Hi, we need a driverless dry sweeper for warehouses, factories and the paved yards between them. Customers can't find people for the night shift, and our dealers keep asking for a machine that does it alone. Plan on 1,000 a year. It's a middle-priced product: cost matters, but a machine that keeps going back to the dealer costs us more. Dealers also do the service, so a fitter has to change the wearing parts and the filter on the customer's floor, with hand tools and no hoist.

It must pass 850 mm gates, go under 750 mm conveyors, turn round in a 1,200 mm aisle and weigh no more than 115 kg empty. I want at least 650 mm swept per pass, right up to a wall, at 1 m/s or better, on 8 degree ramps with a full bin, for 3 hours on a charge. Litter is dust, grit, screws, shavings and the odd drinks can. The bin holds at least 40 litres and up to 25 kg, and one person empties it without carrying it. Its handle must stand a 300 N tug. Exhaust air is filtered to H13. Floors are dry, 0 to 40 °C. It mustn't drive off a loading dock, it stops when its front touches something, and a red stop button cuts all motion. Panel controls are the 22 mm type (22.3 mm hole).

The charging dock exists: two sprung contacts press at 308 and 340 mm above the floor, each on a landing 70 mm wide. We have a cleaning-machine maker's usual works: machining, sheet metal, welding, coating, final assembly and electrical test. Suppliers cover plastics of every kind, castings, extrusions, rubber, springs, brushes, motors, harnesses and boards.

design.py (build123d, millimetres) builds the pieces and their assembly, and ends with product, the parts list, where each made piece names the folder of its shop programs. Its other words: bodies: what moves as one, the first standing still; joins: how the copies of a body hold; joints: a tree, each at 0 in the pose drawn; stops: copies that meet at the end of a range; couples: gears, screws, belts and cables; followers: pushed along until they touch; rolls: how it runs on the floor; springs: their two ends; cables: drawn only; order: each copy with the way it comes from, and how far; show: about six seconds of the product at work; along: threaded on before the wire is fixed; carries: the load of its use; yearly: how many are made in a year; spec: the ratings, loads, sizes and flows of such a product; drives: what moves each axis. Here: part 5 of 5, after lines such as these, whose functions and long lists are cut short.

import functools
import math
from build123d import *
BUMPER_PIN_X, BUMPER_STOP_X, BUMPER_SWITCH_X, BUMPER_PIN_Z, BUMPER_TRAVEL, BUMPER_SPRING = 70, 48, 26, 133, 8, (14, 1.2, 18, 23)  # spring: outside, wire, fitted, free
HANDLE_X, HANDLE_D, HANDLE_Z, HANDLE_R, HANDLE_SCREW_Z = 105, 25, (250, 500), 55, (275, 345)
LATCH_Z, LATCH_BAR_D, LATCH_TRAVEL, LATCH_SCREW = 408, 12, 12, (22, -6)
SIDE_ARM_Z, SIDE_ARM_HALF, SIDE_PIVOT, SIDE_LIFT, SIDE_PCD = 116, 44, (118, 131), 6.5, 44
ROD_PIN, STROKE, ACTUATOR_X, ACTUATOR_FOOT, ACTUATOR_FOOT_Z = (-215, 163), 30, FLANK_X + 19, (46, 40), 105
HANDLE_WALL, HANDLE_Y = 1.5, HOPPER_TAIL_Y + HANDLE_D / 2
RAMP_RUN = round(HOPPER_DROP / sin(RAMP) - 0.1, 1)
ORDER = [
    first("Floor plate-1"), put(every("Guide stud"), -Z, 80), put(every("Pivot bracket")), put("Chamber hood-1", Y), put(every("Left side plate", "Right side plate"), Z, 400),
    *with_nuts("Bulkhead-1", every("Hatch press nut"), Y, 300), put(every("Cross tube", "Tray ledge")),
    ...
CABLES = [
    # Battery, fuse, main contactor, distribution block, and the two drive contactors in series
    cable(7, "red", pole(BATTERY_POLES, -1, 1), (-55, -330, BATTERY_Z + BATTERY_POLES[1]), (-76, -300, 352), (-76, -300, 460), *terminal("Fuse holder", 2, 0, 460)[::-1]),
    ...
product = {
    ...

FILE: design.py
    # Rails: battery 25.6 V (29.2 V when full), 60 A fuse > main contactor > distribution block, where each feed has its blade fuse. The contactor's coil: 2 A fuse > coil > main switch > minus.
    #   Block > converter > logic rail 24 V, 5 A: controller board (2 A fuse), computer, safety relay; from the computer lidar, screen and box fan, and 5 V, 1.5 A for the cameras.
    #   Block > two drive contactors in series > drive rail 25.6 V, 45 A: wheel drive, roller drive, fan, and the board's motor rail (16 A peak, plug Motor supply).
    #   On the board: 5 V, 1 A from U1; 3.3 V, 0.2 A from U2; sensors and lights each behind a 0.5 A resetting fuse.
    #   Charging bars and the hand charger's socket > the battery's charge port, 16 A, which its protection board keeps dead until a charger is there.
    # Sweeping, the motors run below their ratings: fan 110 W, roller 70, side brushes 30, wheels and brakes 55, electronics and coils 65; 330 W from 1024 Wh.
    # Stop button: a four-core lead takes its two contacts to the two channels of the safety relay. Each channel holds one drive contactor, whose mirror contact must be shut for a reset
    #   (plug Reset); plug Stop reads the relay. A stop cuts every motor, and the wheel brakes close; their hand releases are in the hopper bay.
    # Hub motors with their encoders and brakes: wheel drive, one 7 mm hybrid cable each. Roller motor (20 A peak) with its Hall sensors: roller drive, 7 mm hybrid cable.
    # Side brushes (5.3 A peak): Q1 and Q2, plugs Left brush and Right brush, 5 mm. Shaker: Q3, plug Shaker. Each has a fuse, and a shunt by which U3 cuts a jam; U3 pulses them down to 24 V.
    # Lift actuator: bridge U5, plug Lift. Lights: Q4. Fan: its own driver on the drive rail, 6 mm feed, speed from plug Fan.
    # Sonars, cliff sensor, hopper switch and the bumper's two break contacts in series: plugs Sonar1, Sonar2, Cliff, Hopper and Bumper, to inputs of U3.
    # Lidar, cameras, screen and antenna: the computer's Ethernet, USB, video and coaxial sockets. CAN joins computer, board, both drives and the battery's gauge.
    "cables": CABLES, "order": ORDER,
    "carries": [{"on": ["Hopper-1"], "newtons": 250}],
    "show": [{"move": {"actuator stroke": STROKE}, "seconds": 0.6}, {"move": {"actuator stroke": 0}, "seconds": 0.6},
             {"move": {"roll": 900, "left brush": 1080, "right brush": 1080, "roller": 2880, "fan": 7200}, "seconds": 3, "steady": True},
             {"move": {"bumper": BUMPER_TRAVEL, "left float": SIDE_LIFT, "right float": SIDE_LIFT, "shaker": 3600, "latch": LATCH_TRAVEL, "screen lid": 100}, "seconds": 0.8},
             {"move": {"bumper": 0, "hopper": RAMP_RUN}, "seconds": 1}],
    "spec": {"size": [750, 1030, 680], "grams": 102000, "volts": 25.6, "watts": 330, "run_hours": 3,
             "loads": [{"on": "Hopper handle-1", "newtons": 300, "way": [0, 1, 0], "at": [0, HANDLE_Y, HANDLE_Z[1]]}, {"joint": "roller", "newton_metres": 7}]},
}
